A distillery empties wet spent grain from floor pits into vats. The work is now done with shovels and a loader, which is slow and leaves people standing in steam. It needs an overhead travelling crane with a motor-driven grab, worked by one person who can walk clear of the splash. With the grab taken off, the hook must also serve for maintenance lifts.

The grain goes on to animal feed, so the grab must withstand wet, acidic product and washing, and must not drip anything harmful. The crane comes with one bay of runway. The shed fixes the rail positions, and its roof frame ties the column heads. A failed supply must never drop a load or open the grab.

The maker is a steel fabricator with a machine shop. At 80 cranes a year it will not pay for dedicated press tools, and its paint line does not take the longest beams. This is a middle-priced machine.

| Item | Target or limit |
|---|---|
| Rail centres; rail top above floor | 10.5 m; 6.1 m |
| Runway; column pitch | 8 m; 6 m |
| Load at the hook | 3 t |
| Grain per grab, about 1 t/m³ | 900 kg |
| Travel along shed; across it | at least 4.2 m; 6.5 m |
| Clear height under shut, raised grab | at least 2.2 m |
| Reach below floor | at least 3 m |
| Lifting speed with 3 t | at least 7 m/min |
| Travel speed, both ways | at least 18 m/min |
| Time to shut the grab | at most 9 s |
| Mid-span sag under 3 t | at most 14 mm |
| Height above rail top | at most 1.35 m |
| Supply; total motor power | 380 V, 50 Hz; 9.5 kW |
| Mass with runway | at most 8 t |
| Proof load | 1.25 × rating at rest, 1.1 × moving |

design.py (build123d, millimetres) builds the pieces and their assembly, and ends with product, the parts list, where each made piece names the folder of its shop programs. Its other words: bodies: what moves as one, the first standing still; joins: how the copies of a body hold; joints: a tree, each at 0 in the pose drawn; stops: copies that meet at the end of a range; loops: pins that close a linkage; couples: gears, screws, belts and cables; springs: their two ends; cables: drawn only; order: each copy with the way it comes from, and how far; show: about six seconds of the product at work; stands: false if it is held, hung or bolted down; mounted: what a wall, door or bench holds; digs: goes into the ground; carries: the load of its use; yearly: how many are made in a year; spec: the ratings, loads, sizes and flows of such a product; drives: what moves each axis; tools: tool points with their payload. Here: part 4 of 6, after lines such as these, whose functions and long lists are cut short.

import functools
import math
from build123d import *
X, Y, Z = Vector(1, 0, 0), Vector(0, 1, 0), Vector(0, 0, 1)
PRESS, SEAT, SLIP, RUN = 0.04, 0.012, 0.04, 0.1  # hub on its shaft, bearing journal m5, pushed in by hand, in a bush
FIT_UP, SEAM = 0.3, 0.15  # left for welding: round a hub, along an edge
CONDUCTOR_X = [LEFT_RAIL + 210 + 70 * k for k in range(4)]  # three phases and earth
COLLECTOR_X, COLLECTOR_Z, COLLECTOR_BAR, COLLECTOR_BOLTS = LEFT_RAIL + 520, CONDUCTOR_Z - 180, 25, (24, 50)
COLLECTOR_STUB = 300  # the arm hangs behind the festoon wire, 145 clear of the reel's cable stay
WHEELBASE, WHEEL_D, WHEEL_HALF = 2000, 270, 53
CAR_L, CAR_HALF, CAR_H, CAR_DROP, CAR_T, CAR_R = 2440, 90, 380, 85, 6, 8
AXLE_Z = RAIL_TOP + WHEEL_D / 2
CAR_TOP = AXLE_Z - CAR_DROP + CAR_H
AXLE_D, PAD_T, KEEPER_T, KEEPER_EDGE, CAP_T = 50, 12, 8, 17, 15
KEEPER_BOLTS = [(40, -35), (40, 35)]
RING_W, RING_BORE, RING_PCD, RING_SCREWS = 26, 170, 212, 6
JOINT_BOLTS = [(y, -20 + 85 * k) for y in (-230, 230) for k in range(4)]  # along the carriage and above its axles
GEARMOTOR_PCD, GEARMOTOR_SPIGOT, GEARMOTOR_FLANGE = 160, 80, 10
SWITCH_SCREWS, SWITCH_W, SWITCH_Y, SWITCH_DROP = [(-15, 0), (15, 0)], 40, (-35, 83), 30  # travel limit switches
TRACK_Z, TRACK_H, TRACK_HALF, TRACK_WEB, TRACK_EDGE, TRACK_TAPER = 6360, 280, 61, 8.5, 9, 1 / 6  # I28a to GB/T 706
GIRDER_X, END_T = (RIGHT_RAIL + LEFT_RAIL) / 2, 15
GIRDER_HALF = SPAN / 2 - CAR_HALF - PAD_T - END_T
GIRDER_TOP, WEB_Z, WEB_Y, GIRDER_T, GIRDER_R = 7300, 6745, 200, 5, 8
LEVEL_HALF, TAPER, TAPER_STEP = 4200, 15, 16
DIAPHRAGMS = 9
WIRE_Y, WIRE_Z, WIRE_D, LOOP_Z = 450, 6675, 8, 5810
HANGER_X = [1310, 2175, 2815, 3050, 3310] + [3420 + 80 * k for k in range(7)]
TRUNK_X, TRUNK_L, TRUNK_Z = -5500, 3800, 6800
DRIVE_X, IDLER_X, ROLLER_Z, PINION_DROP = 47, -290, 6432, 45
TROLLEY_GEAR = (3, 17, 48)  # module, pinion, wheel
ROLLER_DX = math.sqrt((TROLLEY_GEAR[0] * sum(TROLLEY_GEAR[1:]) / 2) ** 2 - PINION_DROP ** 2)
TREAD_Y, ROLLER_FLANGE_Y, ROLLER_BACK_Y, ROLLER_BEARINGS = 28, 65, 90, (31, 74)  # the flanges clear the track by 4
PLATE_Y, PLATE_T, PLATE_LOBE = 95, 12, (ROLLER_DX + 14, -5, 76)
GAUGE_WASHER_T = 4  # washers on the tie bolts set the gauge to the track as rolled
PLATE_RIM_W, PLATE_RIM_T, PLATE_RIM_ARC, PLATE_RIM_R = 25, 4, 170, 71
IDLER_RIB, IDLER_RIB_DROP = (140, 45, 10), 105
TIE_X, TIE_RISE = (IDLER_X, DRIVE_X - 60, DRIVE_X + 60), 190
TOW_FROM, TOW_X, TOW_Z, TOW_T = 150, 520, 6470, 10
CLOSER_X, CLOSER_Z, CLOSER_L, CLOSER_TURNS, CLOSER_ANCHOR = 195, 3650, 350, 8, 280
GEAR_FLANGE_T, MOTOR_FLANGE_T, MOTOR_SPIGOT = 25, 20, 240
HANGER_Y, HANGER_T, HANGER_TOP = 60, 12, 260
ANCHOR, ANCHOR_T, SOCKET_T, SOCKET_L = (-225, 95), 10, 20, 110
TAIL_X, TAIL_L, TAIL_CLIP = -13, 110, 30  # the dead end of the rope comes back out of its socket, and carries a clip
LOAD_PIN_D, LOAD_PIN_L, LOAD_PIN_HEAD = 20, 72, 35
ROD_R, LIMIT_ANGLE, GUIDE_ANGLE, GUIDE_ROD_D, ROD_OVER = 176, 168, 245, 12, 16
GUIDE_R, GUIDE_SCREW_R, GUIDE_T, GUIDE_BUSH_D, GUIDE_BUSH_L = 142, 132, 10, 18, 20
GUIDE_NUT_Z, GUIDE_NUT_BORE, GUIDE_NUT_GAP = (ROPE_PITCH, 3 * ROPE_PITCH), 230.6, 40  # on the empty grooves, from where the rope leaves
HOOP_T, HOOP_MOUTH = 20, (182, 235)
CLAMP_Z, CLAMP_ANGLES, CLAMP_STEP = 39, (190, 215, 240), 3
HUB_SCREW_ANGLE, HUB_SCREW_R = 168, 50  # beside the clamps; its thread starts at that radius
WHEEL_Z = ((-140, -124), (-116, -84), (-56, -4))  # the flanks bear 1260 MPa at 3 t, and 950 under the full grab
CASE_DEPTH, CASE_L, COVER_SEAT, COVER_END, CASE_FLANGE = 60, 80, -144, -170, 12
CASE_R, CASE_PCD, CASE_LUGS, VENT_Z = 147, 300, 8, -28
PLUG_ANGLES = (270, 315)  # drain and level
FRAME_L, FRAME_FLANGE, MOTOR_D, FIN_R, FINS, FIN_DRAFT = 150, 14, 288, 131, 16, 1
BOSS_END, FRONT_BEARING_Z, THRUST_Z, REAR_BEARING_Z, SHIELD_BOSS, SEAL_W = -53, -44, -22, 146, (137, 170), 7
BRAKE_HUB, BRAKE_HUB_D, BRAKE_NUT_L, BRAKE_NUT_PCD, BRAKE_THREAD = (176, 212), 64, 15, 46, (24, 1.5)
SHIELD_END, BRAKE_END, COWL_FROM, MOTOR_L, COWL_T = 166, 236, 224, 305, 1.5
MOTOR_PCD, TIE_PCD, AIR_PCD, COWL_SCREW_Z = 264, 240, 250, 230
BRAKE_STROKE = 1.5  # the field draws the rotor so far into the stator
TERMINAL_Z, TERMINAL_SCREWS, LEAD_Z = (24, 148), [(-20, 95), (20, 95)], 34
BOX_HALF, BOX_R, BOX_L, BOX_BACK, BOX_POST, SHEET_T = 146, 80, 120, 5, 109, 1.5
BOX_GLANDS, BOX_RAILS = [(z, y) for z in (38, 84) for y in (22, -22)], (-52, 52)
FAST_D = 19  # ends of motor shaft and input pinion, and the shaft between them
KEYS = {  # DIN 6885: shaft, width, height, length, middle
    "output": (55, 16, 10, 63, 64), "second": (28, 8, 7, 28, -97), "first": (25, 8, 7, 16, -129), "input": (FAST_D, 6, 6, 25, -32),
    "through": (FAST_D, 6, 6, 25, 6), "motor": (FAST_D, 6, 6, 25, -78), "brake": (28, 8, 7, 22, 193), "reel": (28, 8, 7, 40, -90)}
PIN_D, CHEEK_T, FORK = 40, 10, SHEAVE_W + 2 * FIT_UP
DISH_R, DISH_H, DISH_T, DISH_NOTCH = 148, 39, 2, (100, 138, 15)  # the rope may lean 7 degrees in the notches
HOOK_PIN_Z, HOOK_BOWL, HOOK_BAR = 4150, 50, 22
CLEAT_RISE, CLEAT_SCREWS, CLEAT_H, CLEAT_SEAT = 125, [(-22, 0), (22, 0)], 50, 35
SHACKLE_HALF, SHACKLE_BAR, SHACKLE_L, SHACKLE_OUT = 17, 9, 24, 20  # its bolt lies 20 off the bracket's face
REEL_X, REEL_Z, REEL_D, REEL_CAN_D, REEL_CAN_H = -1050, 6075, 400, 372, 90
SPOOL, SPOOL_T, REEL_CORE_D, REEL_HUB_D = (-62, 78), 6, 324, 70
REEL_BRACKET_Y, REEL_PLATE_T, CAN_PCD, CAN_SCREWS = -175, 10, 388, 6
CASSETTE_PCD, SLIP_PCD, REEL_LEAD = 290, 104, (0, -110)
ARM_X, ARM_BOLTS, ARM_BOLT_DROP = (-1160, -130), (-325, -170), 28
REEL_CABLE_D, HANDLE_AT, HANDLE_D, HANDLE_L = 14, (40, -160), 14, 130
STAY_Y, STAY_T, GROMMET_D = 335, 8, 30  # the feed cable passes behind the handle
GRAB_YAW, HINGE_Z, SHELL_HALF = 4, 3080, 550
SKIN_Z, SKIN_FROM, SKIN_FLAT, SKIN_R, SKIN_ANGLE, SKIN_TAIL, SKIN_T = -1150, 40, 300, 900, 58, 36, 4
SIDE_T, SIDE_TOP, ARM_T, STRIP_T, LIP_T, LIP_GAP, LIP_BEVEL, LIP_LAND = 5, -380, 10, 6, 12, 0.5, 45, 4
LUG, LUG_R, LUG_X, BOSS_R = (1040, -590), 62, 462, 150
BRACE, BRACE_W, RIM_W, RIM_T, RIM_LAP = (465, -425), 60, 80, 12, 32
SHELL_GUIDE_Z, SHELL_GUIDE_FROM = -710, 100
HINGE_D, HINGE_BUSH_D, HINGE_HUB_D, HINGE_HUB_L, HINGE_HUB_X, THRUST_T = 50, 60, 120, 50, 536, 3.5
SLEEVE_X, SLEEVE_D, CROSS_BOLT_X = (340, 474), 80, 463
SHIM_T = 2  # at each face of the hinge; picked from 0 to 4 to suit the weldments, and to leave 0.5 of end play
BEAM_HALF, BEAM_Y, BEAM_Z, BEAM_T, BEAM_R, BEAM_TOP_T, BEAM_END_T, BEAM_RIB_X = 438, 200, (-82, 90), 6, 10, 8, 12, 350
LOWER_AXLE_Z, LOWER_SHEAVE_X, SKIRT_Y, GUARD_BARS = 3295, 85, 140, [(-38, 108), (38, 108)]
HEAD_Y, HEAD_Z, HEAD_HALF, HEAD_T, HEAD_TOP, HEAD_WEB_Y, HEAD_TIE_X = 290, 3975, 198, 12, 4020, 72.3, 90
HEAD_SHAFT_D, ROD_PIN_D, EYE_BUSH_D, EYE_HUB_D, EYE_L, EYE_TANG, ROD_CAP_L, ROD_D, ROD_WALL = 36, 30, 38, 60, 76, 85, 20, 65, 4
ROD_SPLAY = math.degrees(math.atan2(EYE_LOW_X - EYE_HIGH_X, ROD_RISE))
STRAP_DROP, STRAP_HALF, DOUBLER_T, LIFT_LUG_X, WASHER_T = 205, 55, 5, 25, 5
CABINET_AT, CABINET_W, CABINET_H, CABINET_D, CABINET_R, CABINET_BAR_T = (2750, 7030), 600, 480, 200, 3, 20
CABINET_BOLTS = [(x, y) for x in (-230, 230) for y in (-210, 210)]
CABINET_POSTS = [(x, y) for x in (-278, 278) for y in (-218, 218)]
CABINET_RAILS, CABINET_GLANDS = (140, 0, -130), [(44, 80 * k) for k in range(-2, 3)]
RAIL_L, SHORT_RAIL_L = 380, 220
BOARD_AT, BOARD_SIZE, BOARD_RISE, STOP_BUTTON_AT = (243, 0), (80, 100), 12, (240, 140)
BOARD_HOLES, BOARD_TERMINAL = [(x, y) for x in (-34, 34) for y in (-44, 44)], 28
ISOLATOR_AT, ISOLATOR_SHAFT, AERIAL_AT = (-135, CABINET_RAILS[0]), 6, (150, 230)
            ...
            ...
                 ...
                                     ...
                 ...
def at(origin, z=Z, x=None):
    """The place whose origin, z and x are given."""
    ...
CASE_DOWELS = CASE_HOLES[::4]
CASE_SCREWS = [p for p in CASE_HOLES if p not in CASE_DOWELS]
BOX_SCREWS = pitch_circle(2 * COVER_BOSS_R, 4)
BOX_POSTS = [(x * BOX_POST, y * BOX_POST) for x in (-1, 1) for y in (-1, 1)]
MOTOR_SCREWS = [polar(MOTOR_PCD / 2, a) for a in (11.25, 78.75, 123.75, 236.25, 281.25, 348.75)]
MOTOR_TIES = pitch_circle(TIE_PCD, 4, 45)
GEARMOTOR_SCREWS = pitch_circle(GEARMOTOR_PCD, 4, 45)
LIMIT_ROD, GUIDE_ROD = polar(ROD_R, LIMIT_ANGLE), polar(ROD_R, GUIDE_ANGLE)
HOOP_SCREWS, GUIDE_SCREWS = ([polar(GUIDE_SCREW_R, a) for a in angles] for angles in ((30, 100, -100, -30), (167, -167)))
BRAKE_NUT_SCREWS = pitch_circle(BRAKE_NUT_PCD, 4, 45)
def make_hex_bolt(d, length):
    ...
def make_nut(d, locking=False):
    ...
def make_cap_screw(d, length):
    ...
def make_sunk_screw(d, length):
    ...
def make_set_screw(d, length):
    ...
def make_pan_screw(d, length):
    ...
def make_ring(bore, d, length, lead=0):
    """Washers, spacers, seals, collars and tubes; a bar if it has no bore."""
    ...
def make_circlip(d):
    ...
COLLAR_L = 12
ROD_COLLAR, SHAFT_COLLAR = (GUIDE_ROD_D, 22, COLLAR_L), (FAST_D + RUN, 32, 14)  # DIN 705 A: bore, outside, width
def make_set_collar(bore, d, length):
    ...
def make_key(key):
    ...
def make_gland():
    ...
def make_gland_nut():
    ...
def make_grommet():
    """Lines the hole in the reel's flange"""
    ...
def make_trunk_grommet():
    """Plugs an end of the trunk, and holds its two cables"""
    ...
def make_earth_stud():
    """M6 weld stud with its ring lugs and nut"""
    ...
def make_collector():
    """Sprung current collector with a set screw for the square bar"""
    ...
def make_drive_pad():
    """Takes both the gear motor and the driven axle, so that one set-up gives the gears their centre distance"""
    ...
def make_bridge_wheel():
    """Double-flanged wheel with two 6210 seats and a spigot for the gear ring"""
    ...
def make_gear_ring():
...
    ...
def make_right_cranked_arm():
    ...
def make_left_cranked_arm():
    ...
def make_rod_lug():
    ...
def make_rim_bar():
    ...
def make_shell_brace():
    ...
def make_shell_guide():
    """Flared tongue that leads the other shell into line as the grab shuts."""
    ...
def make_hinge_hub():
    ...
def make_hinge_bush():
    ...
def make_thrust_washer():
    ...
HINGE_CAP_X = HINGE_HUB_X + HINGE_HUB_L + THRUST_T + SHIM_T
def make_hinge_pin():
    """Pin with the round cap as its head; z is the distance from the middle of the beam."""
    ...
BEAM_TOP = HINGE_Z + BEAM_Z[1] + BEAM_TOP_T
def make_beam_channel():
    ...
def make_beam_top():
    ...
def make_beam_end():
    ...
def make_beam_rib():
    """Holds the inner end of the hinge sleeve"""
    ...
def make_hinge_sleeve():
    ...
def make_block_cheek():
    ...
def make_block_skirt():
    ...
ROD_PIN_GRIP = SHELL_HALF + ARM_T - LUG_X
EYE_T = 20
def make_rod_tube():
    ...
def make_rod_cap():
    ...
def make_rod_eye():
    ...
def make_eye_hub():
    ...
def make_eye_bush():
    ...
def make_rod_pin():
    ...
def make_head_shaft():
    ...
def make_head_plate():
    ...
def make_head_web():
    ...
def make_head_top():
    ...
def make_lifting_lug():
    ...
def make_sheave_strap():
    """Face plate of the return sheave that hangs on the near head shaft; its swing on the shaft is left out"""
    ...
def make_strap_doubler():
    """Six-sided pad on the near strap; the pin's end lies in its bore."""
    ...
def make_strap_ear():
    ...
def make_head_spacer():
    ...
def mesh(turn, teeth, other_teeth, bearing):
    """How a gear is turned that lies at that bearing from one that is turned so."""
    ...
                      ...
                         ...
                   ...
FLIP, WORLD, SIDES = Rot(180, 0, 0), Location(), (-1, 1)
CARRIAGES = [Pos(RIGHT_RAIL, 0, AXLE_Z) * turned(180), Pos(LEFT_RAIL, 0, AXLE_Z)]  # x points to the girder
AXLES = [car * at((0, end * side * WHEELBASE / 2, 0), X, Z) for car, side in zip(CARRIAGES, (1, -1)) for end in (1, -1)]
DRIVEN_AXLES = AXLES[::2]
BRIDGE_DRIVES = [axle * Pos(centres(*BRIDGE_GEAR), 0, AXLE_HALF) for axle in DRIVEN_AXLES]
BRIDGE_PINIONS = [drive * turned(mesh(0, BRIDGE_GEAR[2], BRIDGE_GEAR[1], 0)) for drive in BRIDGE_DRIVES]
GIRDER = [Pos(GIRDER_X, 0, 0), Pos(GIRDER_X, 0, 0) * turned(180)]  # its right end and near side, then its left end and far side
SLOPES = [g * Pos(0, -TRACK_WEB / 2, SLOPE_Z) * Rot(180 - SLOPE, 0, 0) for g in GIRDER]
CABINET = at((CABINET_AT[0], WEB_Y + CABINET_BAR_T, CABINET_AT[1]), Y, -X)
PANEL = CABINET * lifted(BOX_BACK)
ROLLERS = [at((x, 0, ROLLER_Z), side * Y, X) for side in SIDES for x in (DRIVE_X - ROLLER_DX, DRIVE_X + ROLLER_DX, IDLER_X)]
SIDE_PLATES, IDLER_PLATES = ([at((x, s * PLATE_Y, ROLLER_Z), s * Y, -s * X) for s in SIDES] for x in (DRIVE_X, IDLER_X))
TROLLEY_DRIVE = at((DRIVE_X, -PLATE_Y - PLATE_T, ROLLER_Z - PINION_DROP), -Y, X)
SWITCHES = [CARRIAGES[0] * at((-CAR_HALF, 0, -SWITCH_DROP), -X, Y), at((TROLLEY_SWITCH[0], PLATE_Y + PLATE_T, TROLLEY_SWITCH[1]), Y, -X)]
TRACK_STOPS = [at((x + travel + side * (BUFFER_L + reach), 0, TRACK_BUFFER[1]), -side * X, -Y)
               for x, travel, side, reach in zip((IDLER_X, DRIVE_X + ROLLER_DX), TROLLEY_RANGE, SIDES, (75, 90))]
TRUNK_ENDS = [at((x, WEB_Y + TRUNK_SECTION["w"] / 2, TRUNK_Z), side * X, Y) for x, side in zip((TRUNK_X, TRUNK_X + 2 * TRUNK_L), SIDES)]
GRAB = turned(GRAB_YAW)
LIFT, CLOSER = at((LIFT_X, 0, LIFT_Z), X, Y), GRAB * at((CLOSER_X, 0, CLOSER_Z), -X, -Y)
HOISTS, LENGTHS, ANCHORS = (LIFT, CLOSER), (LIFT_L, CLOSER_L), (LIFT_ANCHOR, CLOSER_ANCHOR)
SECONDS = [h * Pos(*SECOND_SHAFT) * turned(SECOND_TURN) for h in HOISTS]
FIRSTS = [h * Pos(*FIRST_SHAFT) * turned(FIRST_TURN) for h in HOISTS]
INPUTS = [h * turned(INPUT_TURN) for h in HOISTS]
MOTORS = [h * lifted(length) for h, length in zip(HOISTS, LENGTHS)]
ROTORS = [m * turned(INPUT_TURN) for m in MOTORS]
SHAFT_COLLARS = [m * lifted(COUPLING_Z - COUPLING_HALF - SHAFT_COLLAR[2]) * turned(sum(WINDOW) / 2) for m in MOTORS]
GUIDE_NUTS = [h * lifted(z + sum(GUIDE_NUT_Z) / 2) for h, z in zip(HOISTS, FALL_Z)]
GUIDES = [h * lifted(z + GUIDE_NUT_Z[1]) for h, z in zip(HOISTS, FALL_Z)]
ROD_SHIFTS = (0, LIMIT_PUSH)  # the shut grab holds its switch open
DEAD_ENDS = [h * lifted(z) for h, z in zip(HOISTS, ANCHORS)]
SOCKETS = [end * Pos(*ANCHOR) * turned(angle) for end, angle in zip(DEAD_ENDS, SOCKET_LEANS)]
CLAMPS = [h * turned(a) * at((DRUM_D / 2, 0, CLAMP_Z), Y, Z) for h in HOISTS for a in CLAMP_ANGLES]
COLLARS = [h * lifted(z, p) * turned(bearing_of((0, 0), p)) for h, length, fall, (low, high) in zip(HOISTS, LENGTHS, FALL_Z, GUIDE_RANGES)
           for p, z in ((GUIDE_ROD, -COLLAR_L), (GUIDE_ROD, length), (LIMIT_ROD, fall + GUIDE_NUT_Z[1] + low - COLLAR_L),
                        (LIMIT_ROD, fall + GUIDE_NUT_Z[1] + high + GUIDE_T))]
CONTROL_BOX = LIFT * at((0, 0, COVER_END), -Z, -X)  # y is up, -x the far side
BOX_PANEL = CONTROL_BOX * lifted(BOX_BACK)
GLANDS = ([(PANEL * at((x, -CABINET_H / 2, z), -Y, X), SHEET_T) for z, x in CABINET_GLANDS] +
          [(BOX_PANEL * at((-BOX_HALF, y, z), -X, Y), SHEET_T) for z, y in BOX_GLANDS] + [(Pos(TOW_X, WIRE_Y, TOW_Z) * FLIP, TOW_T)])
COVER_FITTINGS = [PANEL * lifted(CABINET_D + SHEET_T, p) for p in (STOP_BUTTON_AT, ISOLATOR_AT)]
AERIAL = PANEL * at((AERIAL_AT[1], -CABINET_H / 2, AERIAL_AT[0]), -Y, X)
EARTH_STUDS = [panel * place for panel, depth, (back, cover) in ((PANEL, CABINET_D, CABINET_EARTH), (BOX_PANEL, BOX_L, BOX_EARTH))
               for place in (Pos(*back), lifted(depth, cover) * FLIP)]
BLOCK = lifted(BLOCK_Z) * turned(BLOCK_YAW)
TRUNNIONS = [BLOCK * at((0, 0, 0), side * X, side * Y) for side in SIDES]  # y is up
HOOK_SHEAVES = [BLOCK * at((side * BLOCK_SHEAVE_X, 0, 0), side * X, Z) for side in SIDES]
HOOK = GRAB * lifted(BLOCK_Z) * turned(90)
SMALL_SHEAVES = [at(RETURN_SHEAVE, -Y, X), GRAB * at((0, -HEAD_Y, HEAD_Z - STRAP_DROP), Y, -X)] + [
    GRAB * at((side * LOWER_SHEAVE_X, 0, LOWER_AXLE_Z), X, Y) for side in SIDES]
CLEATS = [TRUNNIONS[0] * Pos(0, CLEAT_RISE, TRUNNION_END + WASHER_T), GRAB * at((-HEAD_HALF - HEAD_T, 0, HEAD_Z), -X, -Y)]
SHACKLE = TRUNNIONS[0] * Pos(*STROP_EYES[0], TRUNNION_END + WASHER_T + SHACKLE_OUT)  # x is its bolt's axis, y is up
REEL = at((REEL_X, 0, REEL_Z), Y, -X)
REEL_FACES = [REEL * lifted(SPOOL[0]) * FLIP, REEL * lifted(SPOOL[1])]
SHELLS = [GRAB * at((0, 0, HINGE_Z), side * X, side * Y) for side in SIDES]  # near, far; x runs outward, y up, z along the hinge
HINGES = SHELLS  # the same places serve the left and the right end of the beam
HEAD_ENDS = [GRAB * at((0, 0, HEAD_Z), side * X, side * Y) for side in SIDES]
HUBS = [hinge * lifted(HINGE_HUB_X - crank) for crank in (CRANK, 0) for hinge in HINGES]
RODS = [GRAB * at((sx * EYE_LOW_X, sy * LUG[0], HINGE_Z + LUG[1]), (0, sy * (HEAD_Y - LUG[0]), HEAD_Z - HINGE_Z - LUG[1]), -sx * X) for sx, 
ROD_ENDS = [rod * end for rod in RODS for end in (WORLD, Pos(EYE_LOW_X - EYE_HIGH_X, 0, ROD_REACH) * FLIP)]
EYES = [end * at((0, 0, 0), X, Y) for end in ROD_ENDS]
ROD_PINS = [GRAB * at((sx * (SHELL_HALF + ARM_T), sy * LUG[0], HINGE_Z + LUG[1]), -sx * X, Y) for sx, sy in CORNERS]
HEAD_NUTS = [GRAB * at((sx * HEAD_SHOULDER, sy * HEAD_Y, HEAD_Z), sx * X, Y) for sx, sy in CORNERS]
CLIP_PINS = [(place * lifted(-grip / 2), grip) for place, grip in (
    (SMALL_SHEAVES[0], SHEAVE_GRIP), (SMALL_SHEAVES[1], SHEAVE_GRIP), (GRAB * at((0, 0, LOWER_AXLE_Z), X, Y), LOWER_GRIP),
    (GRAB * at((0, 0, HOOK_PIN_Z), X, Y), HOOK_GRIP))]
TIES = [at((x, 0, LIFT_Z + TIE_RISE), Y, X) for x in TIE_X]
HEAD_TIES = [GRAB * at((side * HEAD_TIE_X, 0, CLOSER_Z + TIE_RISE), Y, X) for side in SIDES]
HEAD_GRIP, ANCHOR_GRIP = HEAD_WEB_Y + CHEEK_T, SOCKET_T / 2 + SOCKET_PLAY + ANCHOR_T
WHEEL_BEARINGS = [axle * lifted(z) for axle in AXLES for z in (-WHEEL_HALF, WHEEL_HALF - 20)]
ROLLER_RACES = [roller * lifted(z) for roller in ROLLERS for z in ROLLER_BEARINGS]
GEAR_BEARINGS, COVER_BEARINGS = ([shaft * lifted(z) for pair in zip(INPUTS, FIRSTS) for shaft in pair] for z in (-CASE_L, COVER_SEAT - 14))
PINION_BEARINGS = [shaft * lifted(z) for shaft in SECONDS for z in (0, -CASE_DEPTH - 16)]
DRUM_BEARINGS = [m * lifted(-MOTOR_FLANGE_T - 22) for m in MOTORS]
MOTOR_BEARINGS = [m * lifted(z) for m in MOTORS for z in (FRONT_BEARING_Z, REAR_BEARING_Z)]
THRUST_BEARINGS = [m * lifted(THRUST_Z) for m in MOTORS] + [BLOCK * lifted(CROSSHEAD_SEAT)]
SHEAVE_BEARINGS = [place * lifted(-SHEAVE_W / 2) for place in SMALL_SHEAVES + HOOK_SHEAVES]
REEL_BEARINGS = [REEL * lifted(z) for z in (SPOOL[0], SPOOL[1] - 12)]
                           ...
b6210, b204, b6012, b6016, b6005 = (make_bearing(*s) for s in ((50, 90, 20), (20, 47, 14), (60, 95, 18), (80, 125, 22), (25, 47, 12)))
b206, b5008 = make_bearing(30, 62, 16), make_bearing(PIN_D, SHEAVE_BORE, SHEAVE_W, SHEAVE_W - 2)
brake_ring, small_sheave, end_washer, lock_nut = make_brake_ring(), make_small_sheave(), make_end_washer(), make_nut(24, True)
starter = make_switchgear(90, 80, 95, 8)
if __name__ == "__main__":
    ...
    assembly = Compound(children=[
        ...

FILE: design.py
        *copies(make_drive_pad(), [drive * lifted(-PAD_T) for drive in BRIDGE_DRIVES]),  # Drive pad
        *copies(make_bridge_wheel(), AXLES),  # Bridge wheel
        *copies(b6210[0], WHEEL_BEARINGS),  # Wheel bearing inner
        *copies(b6210[1], WHEEL_BEARINGS),  # Wheel bearing outer
        *copies(make_bearing_spacer(), [axle * lifted(20 - WHEEL_HALF) for axle in AXLES]),  # Bearing spacer
        *copies(make_axle_spacer(), [axle * side * lifted(WHEEL_HALF) for axle in AXLES for side in (FLIP, WORLD)]),  # Axle spacer
        *copies(make_bridge_axle(), AXLES),  # Bridge axle
        *copies(make_keeper_plate(), [axle * lifted(-AXLE_HALF - KEEPER_T) for axle in AXLES]),  # Keeper plate
        *copies(make_hex_bolt(8, 16), [axle * lifted(-AXLE_HALF - KEEPER_T, p) * FLIP for axle in AXLES for p in KEEPER_BOLTS]),  # Keeper bolt
        *copies(make_gear_ring(), [axle * lifted(WHEEL_HALF) for axle in DRIVEN_AXLES]),  # Gear ring
        *copies(make_sunk_screw(10, 40), [axle * lifted(WHEEL_HALF + RING_W, p) for axle in DRIVEN_AXLES for p in pitch_circle(RING_PCD, RING_SCREWS)]),  # Gear ring screw
        *copies(make_gearmotor(400), [drive * turned(180) for drive in BRIDGE_DRIVES]),  # Bridge gear motor
        *copies(make_gearmotor_shaft(BRIDGE_KEY, BRIDGE_PINION_Z), BRIDGE_PINIONS),  # Bridge motor output
        *copies(make_bridge_pinion(), BRIDGE_PINIONS),  # Bridge pinion
        *copies(make_cap_screw(8, 20), [drive * lifted(GEARMOTOR_FLANGE, p) for drive in BRIDGE_DRIVES + [TROLLEY_DRIVE] for p in GEARMOTOR_SCREWS]),  # Gear motor screw
        *copies(make_travel_switch(), SWITCHES),  # Travel limit switch
        *copies(make_cap_screw(5, 12), [switch * lifted(5, p) for switch in SWITCHES for p in SWITCH_SCREWS]),  # Switch screw

        at((GIRDER_X, 0, TRACK_Z), X, Y) * make_track(),  # Track-1
        *copies(make_diaphragm(), [at((GIRDER_X - LEVEL_HALF + k * (2 * LEVEL_HALF - GIRDER_T) / (DIAPHRAGMS - 1), 0, TRACK_Z + TRACK_H), X, Y) for k in range(DIAPHRAGMS)]),  # Diaphragm
        *copies(make_girder_slope(), SLOPES),  # Girder slope
        *copies(make_girder_side(), [g * at((0, -WEB_Y, WEB_Z), Y, -X) for g in GIRDER]),  # Girder side
        *copies(make_girder_lid(), [g * at((LEVEL_HALF, 0, GIRDER_TOP - TAPER_STEP), (sin(TAPER), 0, cos(TAPER)), -Y) for g in GIRDER]),  # Girder lid
        *copies(make_girder_end_plate(), [g * at((GIRDER_HALF, 0, AXLE_Z), X, Y) for g in GIRDER]),  # Girder end plate
        *copies(make_shoulder_plate(), [g * at((GIRDER_HALF + END_T, 0, CAR_TOP), Z, -Y) for g in GIRDER]),  # Shoulder plate
        *copies(make_shoulder_rib(), [g * at((GIRDER_HALF + END_T, y, CAR_TOP + END_T), -Y, X) for g in GIRDER for y in (10 - WEB_Y, WEB_Y)]),  # Shoulder rib
        *copies(make_hex_bolt(20, 65), [car * at((CAR_HALF - CAR_T, *p), -X, Y) for car in CARRIAGES for p in JOINT_BOLTS]),  # Joint bolt
        *copies(make_ring(21, 37, 3), [car * at((AXLE_HALF + END_T, *p), X, Y) for car in CARRIAGES for p in JOINT_BOLTS]),  # Joint washer
        *copies(make_nut(20), [car * at((AXLE_HALF + END_T + 3, *p), X, Y) for car in CARRIAGES for p in JOINT_BOLTS]),  # Joint nut
        *copies(make_track_stop(), [stop * lifted(-CAP_T) for stop in TRACK_STOPS]),  # Track stop
        *copies(make_wire_bracket(), [at((GIRDER_X + s * GIRDER_HALF, WIRE_Y, WIRE_Z), -s * X, Y) for s in (1, -1)]),  # Wire bracket
        at((GIRDER_X, WIRE_Y, WIRE_Z), X, Y) * make_festoon_wire(),  # Festoon wire-1
        *copies(make_nut(12, True), [at((GIRDER_X + s * GIRDER_HALF, WIRE_Y, WIRE_Z), s * X, Y) for s in (1, -1)]),  # Wire nut
        *copies(make_festoon_hanger(), [at((x, WIRE_Y, WIRE_Z), -Y, X) for x in HANGER_X]),  # Festoon hanger
        Pos(COLLECTOR_X, WEB_Y + COLLECTOR_STUB, COLLECTOR_Z - COLLECTOR_BAR) * make_collector_arm(),  # Collector arm-1
        at((COLLECTOR_X + 55, WEB_Y, WEB_Z + 120), Y, -X) * make_collector_stub(),  # Collector stub-1
        at((COLLECTOR_X + COLLECTOR_SECTION["w"], COLLECTOR_Y, COLLECTOR_Z), -X, Y) * make_collector_bar(),  # Collector bar-1
        *copies(make_hex_bolt(8, 25), [at((COLLECTOR_X + x, WEB_Y + COLLECTOR_STUB + COLLECTOR_SECTION["wall"], COLLECTOR_Z), Y, X) for x in COLLECTOR_BOLTS]),  # Collector bolt
        *copies(make_collector(), [at((x, COLLECTOR_Y, COLLECTOR_Z), X, Y) for x in CONDUCTOR_X]),  # Current collector
        *copies(make_set_screw(8, 16), [at((x, COLLECTOR_Y, COLLECTOR_Z - COLLECTOR_BAR / 2 - 16), -Z, X) for x in CONDUCTOR_X]),  # Collector screw
        *copies(make_cable_trunk(), [at((TRUNK_X + k * TRUNK_L, WEB_Y + TRUNK_SECTION["w"] / 2, TRUNK_Z), X, Y) for k in range(2)]),  # Cable trunk
        *copies(make_trunk_grommet(), TRUNK_ENDS),  # Trunk grommet

        *copies(make_cabinet_bar(), [CABINET * Pos(x, 0, -CABINET_BAR_T) for x, _ in CABINET_BOLTS[::2]]),  # Cabinet bar
        CABINET * make_cabinet_back(),  # Cabinet back-1
        PANEL * at((CABINET_W / 2, 0, 0), -X, Z) * make_cabinet_roof(),  # Cabinet roof-1
        PANEL * at((-CABINET_W / 2, 0, 0), X, Z) * make_cabinet_floor(),  # Cabinet floor-1
        *copies(make_cabinet_post(), [PANEL * Pos(*p) for p in CABINET_POSTS]),  # Cabinet post
        *copies(make_hex_bolt(8, 20), [PANEL * Pos(*p) for p in CABINET_BOLTS]),  # Cabinet bolt
        PANEL * lifted(CABINET_D) * make_cabinet_cover(),  # Cabinet cover-1
        *copies(make_top_hat_rail(RAIL_L), [PANEL * Pos(0, y) for y in CABINET_RAILS]),  # Long top-hat rail
        PANEL * Pos(*ISOLATOR_AT) * make_isolator(),  # Isolator-1
        PANEL * Pos(-70, CABINET_RAILS[0]) * make_switchgear(54, 85, 70, 3),  # Main breaker-1
        PANEL * Pos(-20, CABINET_RAILS[0]) * make_switchgear(22.5, 90, 90, 3),  # Phase relay-1
        PANEL * Pos(30, CABINET_RAILS[0]) * make_switchgear(55, 110, 120, 4),  # Main contactor-1
        PANEL * Pos(120, CABINET_RAILS[0]) * make_switchgear(96, 100, 110, 4),  # Control transformer-1
        PANEL * Pos(-100, CABINET_RAILS[1]) * make_switchgear(130, 90, 75, 16),  # PLC-1
        PANEL * Pos(30, CABINET_RAILS[1]) * make_switchgear(105, 90, 60, 12),  # Radio receiver-1
        PANEL * Pos(130, CABINET_RAILS[1]) * starter,  # Reversing starter-1
        *copies(make_switchgear(45, 90, 75, 3), [PANEL * Pos(x, CABINET_RAILS[2]) for x in (15, 65)]),  # Bridge motor breaker
        BOX_PANEL * Pos(48, BOX_RAILS[1]) * starter,  # Lift starter-1
        BOX_PANEL * Pos(-48, BOX_RAILS[1]) * starter,  # Trolley starter-1
        BOX_PANEL * Pos(48, BOX_RAILS[0]) * starter,  # Closer starter-1
        *copies(make_switchgear(75, 60, 48, 12), [PANEL * Pos(x, CABINET_RAILS[2]) for x in (-135, -55, 135)] + [BOX_PANEL * Pos(-48, BOX_RAILS[0])]),  # Terminal strip
        *copies(make_board_pillar(), [PANEL * Pos(*BOARD_AT) * Pos(*p) for p in BOARD_HOLES]),  # Board pillar
        PANEL * lifted(BOARD_RISE, BOARD_AT) * make_stop_relay_board(),  # Stop relay board-1
        *copies(make_pan_screw(3, 6), [PANEL * lifted(BOARD_RISE + 1.6, BOARD_AT) * Pos(*p) for p in BOARD_HOLES]),  # Board screw
        COVER_FITTINGS[0] * make_stop_button(),  # Stop button-1
        COVER_FITTINGS[1] * make_isolator_handle(),  # Isolator handle-1
        AERIAL * make_aerial(),  # Aerial-1
        COVER_FITTINGS[0] * lifted(-SHEET_T) * FLIP * make_ring(22, 30, 6),  # Stop button nut-1
        *copies(make_ring(22, 30, 6), [place * lifted(-SHEET_T) * FLIP for place in (COVER_FITTINGS[1], AERIAL)]),  # Panel nut
        CONTROL_BOX * make_control_box_back(),  # Control box back-1
        BOX_PANEL * at((0, -BOX_HALF, 0), Y, Z) * make_control_box_front_wall(),  # Control box front wall-1
        BOX_PANEL * at((0, BOX_HALF, 0), -Y, Z) * make_control_box_rear_wall(),  # Control box rear wall-1
        *copies(make_control_box_post(), [BOX_PANEL * Pos(*p) for p in BOX_POSTS]),  # Control box post
        *copies(make_hex_bolt(8, 20), [BOX_PANEL * Pos(*p) for p in BOX_SCREWS]),  # Control box bolt
        BOX_PANEL * lifted(BOX_L) * make_control_box_cover(),  # Control box cover-1
        *copies(make_top_hat_rail(SHORT_RAIL_L), [BOX_PANEL * Pos(0, y) for y in BOX_RAILS]),  # Short top-hat rail
        *copies(make_pan_screw(4, 5), [PANEL * lifted(1, p) for p in rail_screws(RAIL_L, CABINET_RAILS)] + [BOX_PANEL * lifted(1, p) for p in rail_screws(SHORT_RAIL_L, BOX_RAILS)]),  # Rail screw
        *copies(make_pan_screw(5, 12), [PANEL * lifted(CABINET_D + SHEET_T, p) for p in CABINET_POSTS] + [BOX_PANEL * lifted(BOX_L + SHEET_T, p) for p in BOX_POSTS]),  # Cover screw
        *copies(make_gland(), [place for place, _ in GLANDS]),  # Cable gland
        *copies(make_gland_nut(), [place * lifted(-wall) * FLIP for place, wall in GLANDS]),  # Gland nut
        *copies(make_earth_stud(), EARTH_STUDS),  # Earth stud

        SIDE_PLATES[0] * make_trolley_motor_plate(),  # Trolley motor plate-1
        SIDE_PLATES[1] * make_trolley_rear_plate(),  # Trolley rear plate-1
        *copies(make_plate_rim(), [SIDE_PLATES[0] * Pos(s * PLATE_LOBE[0], PLATE_LOBE[1], PLATE_T) * turned(90 - 90 * s - PLATE_RIM_ARC / 2) for s in SIDES]),  # Plate rim
        *copies(make_idler_plate(), IDLER_PLATES),  # Idler plate
        *copies(make_idler_rib(), [plate * at((0, -IDLER_RIB_DROP, PLATE_T), -Y, X) for plate in IDLER_PLATES]),  # Idler rib
        Pos(TOW_FROM, PLATE_Y + PLATE_T, TOW_Z) * make_tow_arm(),  # Tow arm-1
        *copies(make_roller_stud(), ROLLERS),  # Roller stud
        *copies(b206[0], ROLLER_RACES),  # Roller bearing inner
        *copies(b206[1], ROLLER_RACES),  # Roller bearing outer
        *copies(make_geared_roller(), [r * turned(mesh(0, *TROLLEY_GEAR[1:], bearing_of((0, 0), (s * ROLLER_DX, PINION_DROP)))) for r, s in zip(ROLLERS, SIDES)]),  # Geared roller
        *copies(make_plain_roller(), ROLLERS[2:]),  # Plain roller
        TROLLEY_DRIVE * make_gearmotor(300),  # Trolley gear motor-1
        TROLLEY_DRIVE * make_gearmotor_shaft(TROLLEY_KEY, TROLLEY_PINION_Z),  # Trolley motor output-1
        TROLLEY_DRIVE * make_trolley_pinion(),  # Trolley pinion-1
        *copies(make_circlip(STUD_D), [r * lifted(ROLLER_BEARINGS[0]) * FLIP for r in ROLLERS]),  # Circlip 30
        *copies(make_circlip(25), [shaft * lifted(WHEEL_Z[0][0]) * FLIP for shaft in FIRSTS] + [REEL_FACES[1]]),  # Circlip 25
        *copies(make_tie_spacer(), [tie * lifted(-HANGER_Y) for tie in TIES + HEAD_TIES]),  # Tie spacer
        *copies(make_plate_spacer(), [tie * side * lifted(HANGER_Y + HANGER_T) for tie in TIES for side in (FLIP, WORLD)]),  # Plate spacer
        *copies(make_ring(25, 44, GAUGE_WASHER_T), [tie * side * lifted(PLATE_Y - GAUGE_WASHER_T) for tie in TIES for side in (FLIP, WORLD)]),  # Gauge washer
        *copies(make_hex_bolt(24, 250), [tie * lifted(PLATE_Y + PLATE_T) for tie in TIES]),  # Tie bolt
        *copies(lock_nut, [tie * FLIP * lifted(PLATE_Y + PLATE_T) for tie in TIES] + [tie * FLIP * lifted(HEAD_GRIP) for tie in HEAD_TIES]),  # Tie nut

        LIFT * make_lift_casing(),  # Lift casing-1
        CLOSER * make_closer_casing(),  # Closer casing-1
        *copies(make_gear_flange(), HOISTS),  # Gear flange
        *copies(make_motor_flange(), [m * lifted(-MOTOR_FLANGE_T) for m in MOTORS]),  # Motor flange
        *copies(make_lift_hanger(), [LIFT * at((x, 0, 0), -X, Z) for x in (-HANGER_Y, HANGER_Y + HANGER_T)]),  # Lift hanger
        *copies(make_closer_hanger(), [CLOSER * at((x, 0, 0), -X, Z) for x in (-HANGER_Y, HANGER_Y + HANGER_T)]),  # Closer hanger
        *copies(make_anchor_lug(), [end * lifted(z) for end in DEAD_ENDS for z in (-ANCHOR_GRIP, ANCHOR_GRIP - ANCHOR_T)]),  # Anchor lug
        *copies(make_wedge_socket(), SOCKETS),  # Wedge socket
        *copies(make_rope_clip(), [socket * Pos(TAIL_X, -SOCKET_L - TAIL_CLIP) for socket in SOCKETS]),  # Rope clip
        *copies(make_load_pin(), [end * lifted(ANCHOR_GRIP, ANCHOR) for end in DEAD_ENDS]),  # Load pin

        *copies(make_nut(LOAD_PIN_D, True), [end * lifted(-ANCHOR_GRIP, ANCHOR) * FLIP for end in DEAD_ENDS]),  # Anchor nut
        SMALL_SHEAVES[0] * lifted(FORK / 2) * make_return_inner_cheek(),  # Return inner cheek-1
        SMALL_SHEAVES[0] * lifted(-SHEAVE_GRIP / 2) * make_return_outer_cheek(),  # Return outer cheek-1
        LIFT * make_lift_drum(),  # Lift drum-1
        CLOSER * make_closer_drum(),  # Closer drum-1
        *copies(make_drive_hub(), HOISTS),  # Drive hub
        *copies(make_set_screw(8, 16), [h * turned(HUB_SCREW_ANGLE) * at((KEYS["output"][0] / 2 + 16, 0, CLAMP_Z), X, Y) for h in HOISTS]),  # Hub screw
        *copies(make_idle_hub(), [m * lifted(-MOTOR_FLANGE_T) for m in MOTORS]),  # Idle hub
        *copies(b6016[0], DRUM_BEARINGS),  # Drum bearing inner
        *copies(b6016[1], DRUM_BEARINGS),  # Drum bearing outer
        *copies(make_rope_clamp(), [clamp * lifted(-CLAMP_W / 2) for clamp in CLAMPS]),  # Rope clamp
        *copies(make_hex_bolt(8, 25), [clamp * at((0, CLAMP_H, 0), Y, Z) for clamp in CLAMPS]),  # Rope clamp bolt
        *copies(make_rope_guide(), GUIDES),  # Rope guide
        *copies(make_guide_nut(), [nut * side for nut in GUIDE_NUTS for side in (WORLD, FLIP)]),  # Guide nut
        *copies(make_guide_hoop(), [g * lifted(-width(GUIDE_NUT_Z) - HOOP_T) for g in GUIDES]),  # Guide hoop
        *copies(make_cap_screw(6, 35), [g * Pos(*p) for g in GUIDES for p in HOOP_SCREWS]),  # Hoop screw
        *copies(make_cap_screw(6, 25), [g * lifted(GUIDE_T, p) for g in GUIDES for p in GUIDE_SCREWS]),  # Guide screw
        *copies(make_guide_bush(), [g * lifted((GUIDE_T - GUIDE_BUSH_L) / 2, GUIDE_ROD) for g in GUIDES]),  # Guide bush
        LIFT * lifted(-ROD_OVER, GUIDE_ROD) * make_lift_guide_rod(),  # Lift guide rod-1
        CLOSER * lifted(-ROD_OVER, GUIDE_ROD) * make_closer_guide_rod(),  # Closer guide rod-1
        LIFT * lifted(-ROD_OVER, LIMIT_ROD) * make_lift_limit_rod(),  # Lift limit rod-1
        CLOSER * lifted(ROD_SHIFTS[1] - ROD_OVER, LIMIT_ROD) * make_closer_limit_rod(),  # Closer limit rod-1
        *copies(make_set_collar(*ROD_COLLAR), COLLARS),  # Set collar
        *copies(make_set_collar(*SHAFT_COLLAR), SHAFT_COLLARS),  # Shaft collar
        *copies(make_set_screw(6, 8), [collar * at((GUIDE_ROD_D / 2 + 8, 0, COLLAR_L / 2), X, Y) for collar in COLLARS] +
                [collar * at((FAST_D / 2 + 8, 0, SHAFT_COLLAR[2] / 2), X, Y) for collar in SHAFT_COLLARS]),  # Collar screw
        *copies(make_gear_case(), HOISTS),  # Gear case
        *copies(make_gear_cover(), HOISTS),  # Gear cover
        *copies(make_ring(0, DOWEL_D, 20, 0.8), [h * lifted(z - 10, p) for h in HOISTS for z in (0, -CASE_L) for p in CASE_DOWELS]),  # Case dowel
        *copies(make_cap_screw(8, 110), [h * lifted(-CASE_L - CASE_FLANGE, p) * FLIP for h in HOISTS for p in CASE_SCREWS]),  # Case screw
        *copies(make_vent_plug(), [h * at((0, CASE_R, VENT_Z), Y, X) for h in HOISTS]),  # Vent plug
        *copies(make_oil_plug(), [h * turned(angle) * at((CASE_R, 0, VENT_Z), X, Y) for h in HOISTS for angle in PLUG_ANGLES]),  # Oil plug
        *copies(make_output_wheel(), HOISTS),  # Output wheel
        *copies(b6012[0], HOISTS),  # Output bearing inner
        *copies(b6012[1], HOISTS),  # Output bearing outer
        *copies(make_ring(60, 80.2, SEAL_W, 0.5), [h * lifted(18.5) for h in HOISTS]),  # Output seal
        *copies(make_ring(FAST_D, 40.2, SEAL_W, 0.5), [h * lifted(HUB_END + 1) for h in HOISTS]),  # Input seal
        *copies(make_key(KEYS["output"]), [h * lifted(KEYS["output"][4]) for h in HOISTS]),  # Output key
        *copies(make_second_shaft(), SECONDS),  # Second shaft
        *copies(make_second_wheel(), SECONDS),  # Second wheel
        *copies(make_key(KEYS["second"]), [s * lifted(KEYS["second"][4]) for s in SECONDS]),  # Second key
        *copies(make_circlip(28), [s * lifted(WHEEL_Z[1][0]) * FLIP for s in SECONDS]),  # Circlip 28
        *copies(b206[0], PINION_BEARINGS),  # Pinion bearing inner
        *copies(b206[1], PINION_BEARINGS),  # Pinion bearing outer
        *copies(make_first_shaft(), FIRSTS),  # First shaft
        *copies(make_first_wheel(), FIRSTS),  # First wheel
        *copies(make_key(KEYS["first"]), [s * lifted(KEYS["first"][4]) for s in FIRSTS]),  # First key
        *copies(make_input_pinion(), INPUTS),  # Input pinion
        *copies(b204[0], GEAR_BEARINGS),  # Gear bearing inner
        *copies(b204[1], GEAR_BEARINGS),  # Gear bearing outer
        *copies(b204[0], COVER_BEARINGS),  # Cover bearing inner
        *copies(b204[1], COVER_BEARINGS),  # Cover bearing outer
        *copies(make_shaft_sleeve(), INPUTS),  # Shaft sleeve
        INPUTS[0] * make_lift_through_shaft(),  # Lift through shaft-1
        INPUTS[1] * make_closer_through_shaft(),  # Closer through shaft-1
        *copies(make_key(KEYS["input"]), [s * lifted(z) for s, length in zip(INPUTS, LENGTHS)
                                          for z in (KEYS["input"][4], *[key[4] for key in through_keys(length)], length + KEYS["motor"][4])]),  # Shaft key
        *copies(make_coupling_half(), [r * lifted(COUPLING_Z) * side for r in ROTORS for side in (FLIP, WORLD)]),  # Coupling half

        *copies(make_motor_frame(), MOTORS),  # Motor frame
        *copies(make_cap_screw(10, 30), [m * lifted(FRAME_FLANGE, p) for m in MOTORS for p in MOTOR_SCREWS]),  # Motor screw
        *copies(make_stator(), MOTORS[:1]),  # Lift stator
        *copies(make_stator(), MOTORS[1:]),  # Closer stator
        *copies(make_rotor(), ROTORS[:1]),  # Lift rotor
        *copies(make_rotor(), ROTORS[1:]),  # Closer rotor
        *copies(make_motor_shaft(), ROTORS),  # Motor shaft
        *copies(b206[0], MOTOR_BEARINGS),  # Motor bearing inner
        *copies(b206[1], MOTOR_BEARINGS),  # Motor bearing outer
        *copies(make_ring(30, 62.2, SEAL_W, 0.5), [m * lifted(BOSS_END + 1) for m in MOTORS]),  # Boss seal
        *copies(make_ring(40, 62.2, SEAL_W, 0.5), [m * lifted(SHIELD_BOSS[0]) for m in MOTORS]),  # Winding seal
        *copies(make_ring(30, 52.2, SEAL_W, 0.5), [m * lifted(SHIELD_BOSS[1] - SEAL_W) for m in MOTORS]),  # Brake seal
        *copies(make_ring(37, 52, 6), THRUST_BEARINGS),  # Thrust bearing seat
        *copies(make_ring(35, 51.5, 6), [place * lifted(6) for place in THRUST_BEARINGS]),  # Thrust bearing runner
        *copies(make_brake_spring(), [m * lifted(THRUST_Z + 12) for m in MOTORS]),  # Brake spring
        *copies(make_rotor_stop(), [m * lifted(THRUST_Z + 12 + BRAKE_STROKE) for m in MOTORS]),  # Rotor stop
        *copies(make_motor_shield(), MOTORS),  # Motor shield
        *copies(make_key(KEYS["brake"]), [r * lifted(KEYS["brake"][4]) for r in ROTORS]),  # Brake key
        *copies(make_brake_wheel(), ROTORS),  # Brake wheel
        *copies(make_brake_lining(), ROTORS),  # Brake lining
        *copies(make_brake_nut(), [r * lifted(BRAKE_HUB[1]) for r in ROTORS]),  # Brake nut
        *copies(make_cap_screw(6, 25), [r * lifted(BRAKE_HUB[1] + BRAKE_NUT_L, p) for r in ROTORS for p in BRAKE_NUT_SCREWS]),  # Brake nut screw
        MOTORS[0] * brake_ring,  # Lift brake ring-1
        MOTORS[1] * brake_ring,  # Closer brake ring-1
        *copies(make_cap_screw(8, 110), [m * lifted(BRAKE_END, p) for m in MOTORS for p in MOTOR_TIES]),  # Motor tie screw
        *copies(make_fan_cowl(), [m * lifted(MOTOR_L) * FLIP for m in MOTORS]),  # Fan cowl
        *copies(make_pan_screw(5, 12), [m * at((*p, COWL_SCREW_Z), p, Z) for m in MOTORS for p in pitch_circle(MOTOR_D, 4)]),  # Cowl screw
        *copies(make_limit_box(), MOTORS),  # Limit switch box
        *copies(make_limit_plunger(), [m * lifted(shift, LIMIT_ROD) for m, shift in zip(MOTORS, ROD_SHIFTS)]),  # Limit plunger
        *copies(make_motor_plug(), [m * at(PLUG_AT, Y, X) for m in MOTORS]),  # Motor plug
        *copies(make_cap_screw(6, 20), [m * at((pad_x(z) - 10, y, z), -X, Z) for m in MOTORS for y, z in TERMINAL_SCREWS]),  # Limit box screw

        at((ARM_X[0], HANGER_Y, ARM_TOP), X, -Y) * make_reel_arm(),  # Reel arm-1
        *copies(make_hex_bolt(12, 35), [at((x, HANGER_Y + HANGER_T, ARM_TOP - ARM_BOLT_DROP), Y, X) for x in ARM_BOLTS]),  # Reel arm bolt
        *copies(make_nut(12, True), [at((x, HANGER_Y - ARM_SECTION["wall"], ARM_TOP - ARM_BOLT_DROP), -Y, X) for x in ARM_BOLTS]),  # Reel arm nut
        Pos(REEL_X, REEL_BRACKET_Y - 20, ARM_TOP) * make_reel_foot(),  # Reel foot-1
        REEL * lifted(REEL_BRACKET_Y) * make_reel_bracket(),  # Reel bracket-1
        REEL * make_reel_shaft(),  # Reel shaft-1
        REEL * lifted(REEL_BRACKET_Y - REEL_PLATE_T) * make_reel_boss(),  # Reel boss-1
        REEL * lifted(REEL_BRACKET_Y - REEL_PLATE_T) * FLIP * end_washer,  # Reel washer-1
        REEL * lifted(REEL_BRACKET_Y - REEL_PLATE_T - WASHER_T) * FLIP * lock_nut,  # Reel nut-1
        *copies(b6005[0], REEL_BEARINGS),  # Reel bearing inner
        *copies(b6005[1], REEL_BEARINGS),  # Reel bearing outer
        REEL * make_reel_hub(),  # Reel hub-1
        *copies(make_reel_flange(), [REEL * lifted(z) for z in (SPOOL[0], SPOOL[1] - SPOOL_T)]),  # Reel flange
        REEL * lifted(SPOOL[0] + SPOOL_T) * make_reel_core(),  # Reel core-1
        REEL_FACES[0] * lifted(REEL_CAN_H) * FLIP * make_reel_can(),  # Reel can-1
        REEL_FACES[1] * lifted(REEL_CAN_H) * FLIP * make_rear_reel_can(),  # Rear reel can-1
        REEL_FACES[1] * Pos(*REEL_LEAD) * make_grommet(),  # Reel grommet-1
        REEL * at((0, -REEL_CORE_D / 2, SPOOL[0] + SPOOL_T + CORE_HOLE), -Y, X) * make_core_grommet(),  # Core grommet-1
        at((REEL_X - 6.5 - STAY_T, 0, REEL_Z), X, Y) * make_cable_stay(),  # Cable stay-1
        *copies(make_pan_screw(5, 8), [face * lifted(SHEET_T, p) for face in REEL_FACES for p in pitch_circle(CAN_PCD, CAN_SCREWS)]),  # Can screw
        REEL_FACES[1] * Pos(*HANDLE_AT) * make_reel_handle(),  # Reel handle-1
        REEL_FACES[0] * make_spring_cassette(),  # Spring cassette-1
        REEL * at((0, 0, SPOOL[0]), -Z, X) * make_spring_arbor(),  # Spring arbor-1
        REEL * lifted(KEYS["reel"][4]) * make_key(KEYS["reel"]),  # Reel key-1
        *copies(make_pan_screw(5, 8), [REEL_FACES[0] * lifted(2, p) for p in pitch_circle(CASSETTE_PCD, 4, 45)]),  # Cassette screw
        REEL_FACES[1] * make_brush_gear(),  # Brush gear-1
        REEL * lifted(SLIP_RINGS[0]) * make_ring(20, 60, width(SLIP_RINGS), 0.5),  # Slip rings-1
        REEL * lifted(SLIP_RINGS[1]) * make_circlip(20),  # Circlip 20-1
        *copies(make_cap_screw(5, 12), [REEL_FACES[1] * lifted(5, p) for p in pitch_circle(SLIP_PCD, 2)]),  # Brush gear screw

        BLOCK * at((0, 0, 0), X, Z) * make_crosshead(),  # Crosshead-1
        *copies(make_hook_sheave(), HOOK_SHEAVES),  # Hook sheave
        SMALL_SHEAVES[0] * small_sheave,  # Return sheave-1
        *copies(make_grab_sheave(), SMALL_SHEAVES[1:]),  # Grab sheave
        *copies(b5008[0], SHEAVE_BEARINGS),  # Sheave bearing inner
        *copies(b5008[1], SHEAVE_BEARINGS),  # Sheave bearing outer
        *copies(make_sheave_cover(), [s * side * lifted(-DISH_H) for s in HOOK_SHEAVES for side in (WORLD, FLIP)]),  # Sheave cover
        *copies(make_pan_screw(5, 8), [s * lifted(DISH_T - DISH_H, p) for s in HOOK_SHEAVES for p in DISH_SCREWS]),  # Sheave cover screw
        *copies(make_cover_spacer(), [s * side * lifted(DISH_T - DISH_H) for s in HOOK_SHEAVES for side in (WORLD, FLIP)]),  # Cover spacer
        TRUNNIONS[0] * lifted(TRUNNION_END) * make_cleat_bracket(),  # Cleat bracket-1
        TRUNNIONS[1] * lifted(TRUNNION_END) * end_washer,  # Block washer-1
        *copies(lock_nut, [t * lifted(TRUNNION_END + WASHER_T) for t in TRUNNIONS]),  # Block nut
        *copies(make_cable_cleat(), CLEATS),  # Cable cleat
        SHACKLE * at((0, 0, -SHACKLE_OUT), -X, Z) * make_strop_lug(),  # Strop lug-1
        SHACKLE * make_strop_shackle(),  # Strop shackle-1
        SHACKLE * at((SHACKLE_HALF, 0, 0), X, Y) * make_hex_bolt(8, 45),  # Shackle bolt-1
        SHACKLE * at((-SHACKLE_HALF, 0, 0), -X, Y) * make_nut(8, True),  # Shackle nut-1
        *copies(make_cap_screw(5, 40), [cleat * lifted(CLEAT_SEAT, p) for cleat in CLEATS for p in CLEAT_SCREWS]),  # Cleat screw
        HOOK * make_hook(),  # Hook-1
        HOOK * lifted(HOOK_NUT_Z) * make_hook_nut(),  # Hook nut-1
        HOOK * at((0, -25, HOOK_NUT_Z + NUT_PIN_UP), Y, X) * make_ring(3.6, NUT_PIN_D + 2 * PRESS, 50, 0.4),  # Hook nut pin-1
        *copies(make_sheave_pin(), [place for place, _ in CLIP_PINS[:2]]),  # Sheave pin
        CLIP_PINS[2][0] * make_lower_axle(),  # Lower axle-1
        CLIP_PINS[3][0] * make_hook_pin(),  # Hook pin-1
        *copies(make_circlip(PIN_D), [place * lifted(grip + FIT_UP) for place, grip in CLIP_PINS]),  # Circlip 40

        *copies(make_head_plate(), [end * lifted(HEAD_HALF) for end in HEAD_ENDS]),  # Head plate
        *copies(make_head_web(), [GRAB * at((0, s * HEAD_WEB_Y, CLOSER_Z + TIE_RISE), s * Y, -s * X) for s in SIDES]),  # Head web
        GRAB * Pos(0, -110, HEAD_TOP) * make_head_top(),  # Head top-1
        *copies(make_lifting_lug(), [GRAB * at((s * LIFT_LUG_X, 0, HOOK_PIN_Z), s * X, s * Y) for s in SIDES]),  # Lifting lug
        *copies(make_hex_bolt(24, 200), [tie * lifted(HEAD_GRIP) for tie in HEAD_TIES]),  # Head tie bolt
        *copies(make_head_shaft(), [GRAB * at((0, s * HEAD_Y, HEAD_Z), X, Y) for s in SIDES]),  # Head shaft
        *copies(end_washer, HEAD_NUTS),  # Head washer
        *copies(lock_nut, [place * lifted(WASHER_T) for place in HEAD_NUTS]),  # Head nut
        *copies(make_sheave_strap(), [SMALL_SHEAVES[1] * lifted(z) for z in (-SHEAVE_GRIP / 2, FORK / 2)]),  # Sheave strap
        SMALL_SHEAVES[1] * lifted(-SHEAVE_GRIP / 2 - DOUBLER_T) * make_strap_doubler(),  # Strap doubler-1
        *copies(make_strap_ear(), [GRAB * at((s * STRAP_HALF, -HEAD_Y, HEAD_Z), s * X, s * Y) for s in SIDES]),  # Strap ear
        *copies(make_head_spacer(), [GRAB * at((s * (STRAP_HALF + CHEEK_T), -HEAD_Y, HEAD_Z), s * X, Y) for s in SIDES]),  # Head spacer
        *copies(make_rod_tube(), [rod * lifted(EYE_TANG + ROD_CAP_L) * Rot(0, ROD_SPLAY, 0) for rod in RODS]),  # Rod tube
        *copies(make_rod_cap(), [end * lifted(EYE_TANG) for end in ROD_ENDS]),  # Rod cap
        *copies(make_rod_eye(), [eye * lifted(-EYE_T / 2) for eye in EYES]),  # Rod eye
        *copies(make_eye_hub(), [eye * lifted(2 - EYE_L / 2) for eye in EYES]),  # Eye hub
        *copies(make_eye_bush(), [eye * lifted(-EYE_L / 2) for eye in EYES]),  # Eye bush
        *copies(make_rod_pin(), ROD_PINS),  # Rod pin
        *copies(end_washer, [pin * lifted(ROD_PIN_GRIP) for pin in ROD_PINS]),  # Rod pin washer
        *copies(lock_nut, [pin * lifted(ROD_PIN_GRIP + WASHER_T) for pin in ROD_PINS]),  # Rod pin nut
        GRAB * at((0, -BEAM_Y, HINGE_Z + BEAM_Z[1]), Y, X) * make_beam_channel(),  # Beam channel-1
        GRAB * Pos(0, -BEAM_Y - 8, HINGE_Z + BEAM_Z[1]) * make_beam_top(),  # Beam top-1
        *copies(make_beam_end(), [hinge * lifted(BEAM_HALF) for hinge in HINGES]),  # Beam end
        *copies(make_beam_rib(), [hinge * lifted(BEAM_RIB_X) for hinge in HINGES]),  # Beam rib
        *copies(make_hinge_sleeve(), HINGES),  # Hinge sleeve
        *copies(make_hinge_pin(), HINGES),  # Hinge pin
        *copies(make_cap_screw(10, 100), [hinge * at((SLEEVE_D / 2, 0, CROSS_BOLT_X), X, Y) for hinge in HINGES]),  # Cross bolt
        *copies(make_nut(10, True), [hinge * at((-SLEEVE_D / 2, 0, CROSS_BOLT_X), -X, Y) for hinge in HINGES]),  # Cross bolt nut
        *copies(make_block_cheek(), [s * lifted(z) for s in SMALL_SHEAVES[2:] for z in (-SHEAVE_GRIP / 2, FORK / 2)]),  # Block cheek
        *copies(make_block_skirt(), [GRAB * at((0, s * SKIRT_Y, BEAM_TOP), s * Y, -s * X) for s in SIDES]),  # Block skirt
        *copies(make_hex_bolt(16, 260), [CLIP_PINS[2][0] * lifted(LOWER_GRIP, p) for p in GUARD_BARS]),  # Rope guard bolt
        *copies(make_nut(16, True), [CLIP_PINS[2][0] * Pos(*p) * FLIP for p in GUARD_BARS]),  # Rope guard nut
        *copies(make_shell_skin(), [shell * at((0, SKIN_Z, 0), Y, Z) for shell in SHELLS]),  # Shell skin
        *copies(make_shell_lip(), [shell * at((LIP_GAP, SKIN_Z - LIP_T, 0), Y, Z) for shell in SHELLS]),  # Shell lip
        *copies(make_shell_side(), [shell * lifted(z) for shell in SHELLS for z in (-SHELL_HALF, SHELL_HALF - SIDE_T)]),  # Shell side
        *copies(make_side_lip(), [shell * lifted(z) for shell in SHELLS for z in (-SHELL_HALF - STRIP_T, SHELL_HALF)]),  # Side lip
        SHELLS[0] * lifted(-SHELL_HALF - ARM_T) * make_right_cranked_arm(),  # Right cranked arm-1
        SHELLS[0] * lifted(SHELL_HALF) * make_left_cranked_arm(),  # Left cranked arm-1
        *copies(make_straight_arm(), [SHELLS[1] * lifted(z) for z in (-SHELL_HALF - ARM_T, SHELL_HALF)]),  # Straight arm
        *copies(make_rod_lug(), [shell * lifted(z) for shell in SHELLS for z in (-LUG_X - ARM_T, LUG_X)]),  # Rod lug
        *copies(make_rim_bar(), [shell * at(on_skin(SKIN_T, SKIN_TAIL - RIM_LAP), polar(1, SKIN_ANGLE + 90), Z) for shell in SHELLS]),  # Rim bar
        *copies(make_shell_brace(), [shell * Pos(*BRACE) for shell in SHELLS]),  # Shell brace
        *copies(make_shell_guide(), [SHELLS[1] * at((SHELL_GUIDE_FROM, SHELL_GUIDE_Z, s * (SHELL_HALF + STRIP_T)), s * Z, s * Y) for s in SIDES]),  # Shell guide
        *copies(make_hinge_hub(), HUBS),  # Hinge hub
        *copies(make_hinge_bush(), HUBS),  # Hinge bush
        *copies(make_thrust_washer(), [hinge * lifted(HINGE_CAP_X - SHIM_T - 3) for hinge in HINGES]),  # Thrust washer
        *copies(make_ring(HINGE_D + 0.2, 75, SHIM_T), [hinge * lifted(z) for hinge in HINGES for z in (SLEEVE_X[1], HINGE_HUB_X - THRUST_T - SHIM_T - 0.25, HINGE_CAP_X - SHIM_T)]),  # Hinge shim
    ])


# ---------------------------------------------------------------- what each piece is
S235, S355, DC01, C45, GEAR_STEEL = "mild steel S235", "structural steel S355", "steel DC01", "steel C45", "case-hardening steel 16MnCr5"
STAINLESS, PIN_STEEL, IRON, BRONZE = "stainless steel 304", "stainless steel 420", "cast iron", "phosphor bronze"
ORANGE, GREEN, RED, CORAL, YELLOW = "#dc3f1a paint", "#1a8560 paint", "#b8303a paint", "#d8604a paint", "#f2c313 paint"
SILVER, DARK, GREY, STEEL, BRIGHT = "#dde2e2 paint", "#23282c paint", "light grey paint", "steel", "stainless steel"
PIECES = {}


def made(material, finish, *names, **words):
    for name in names:
        PIECES[name] = {"folder": name.lower().replace(" ", "_"), "material": material, "finish": finish, **words}
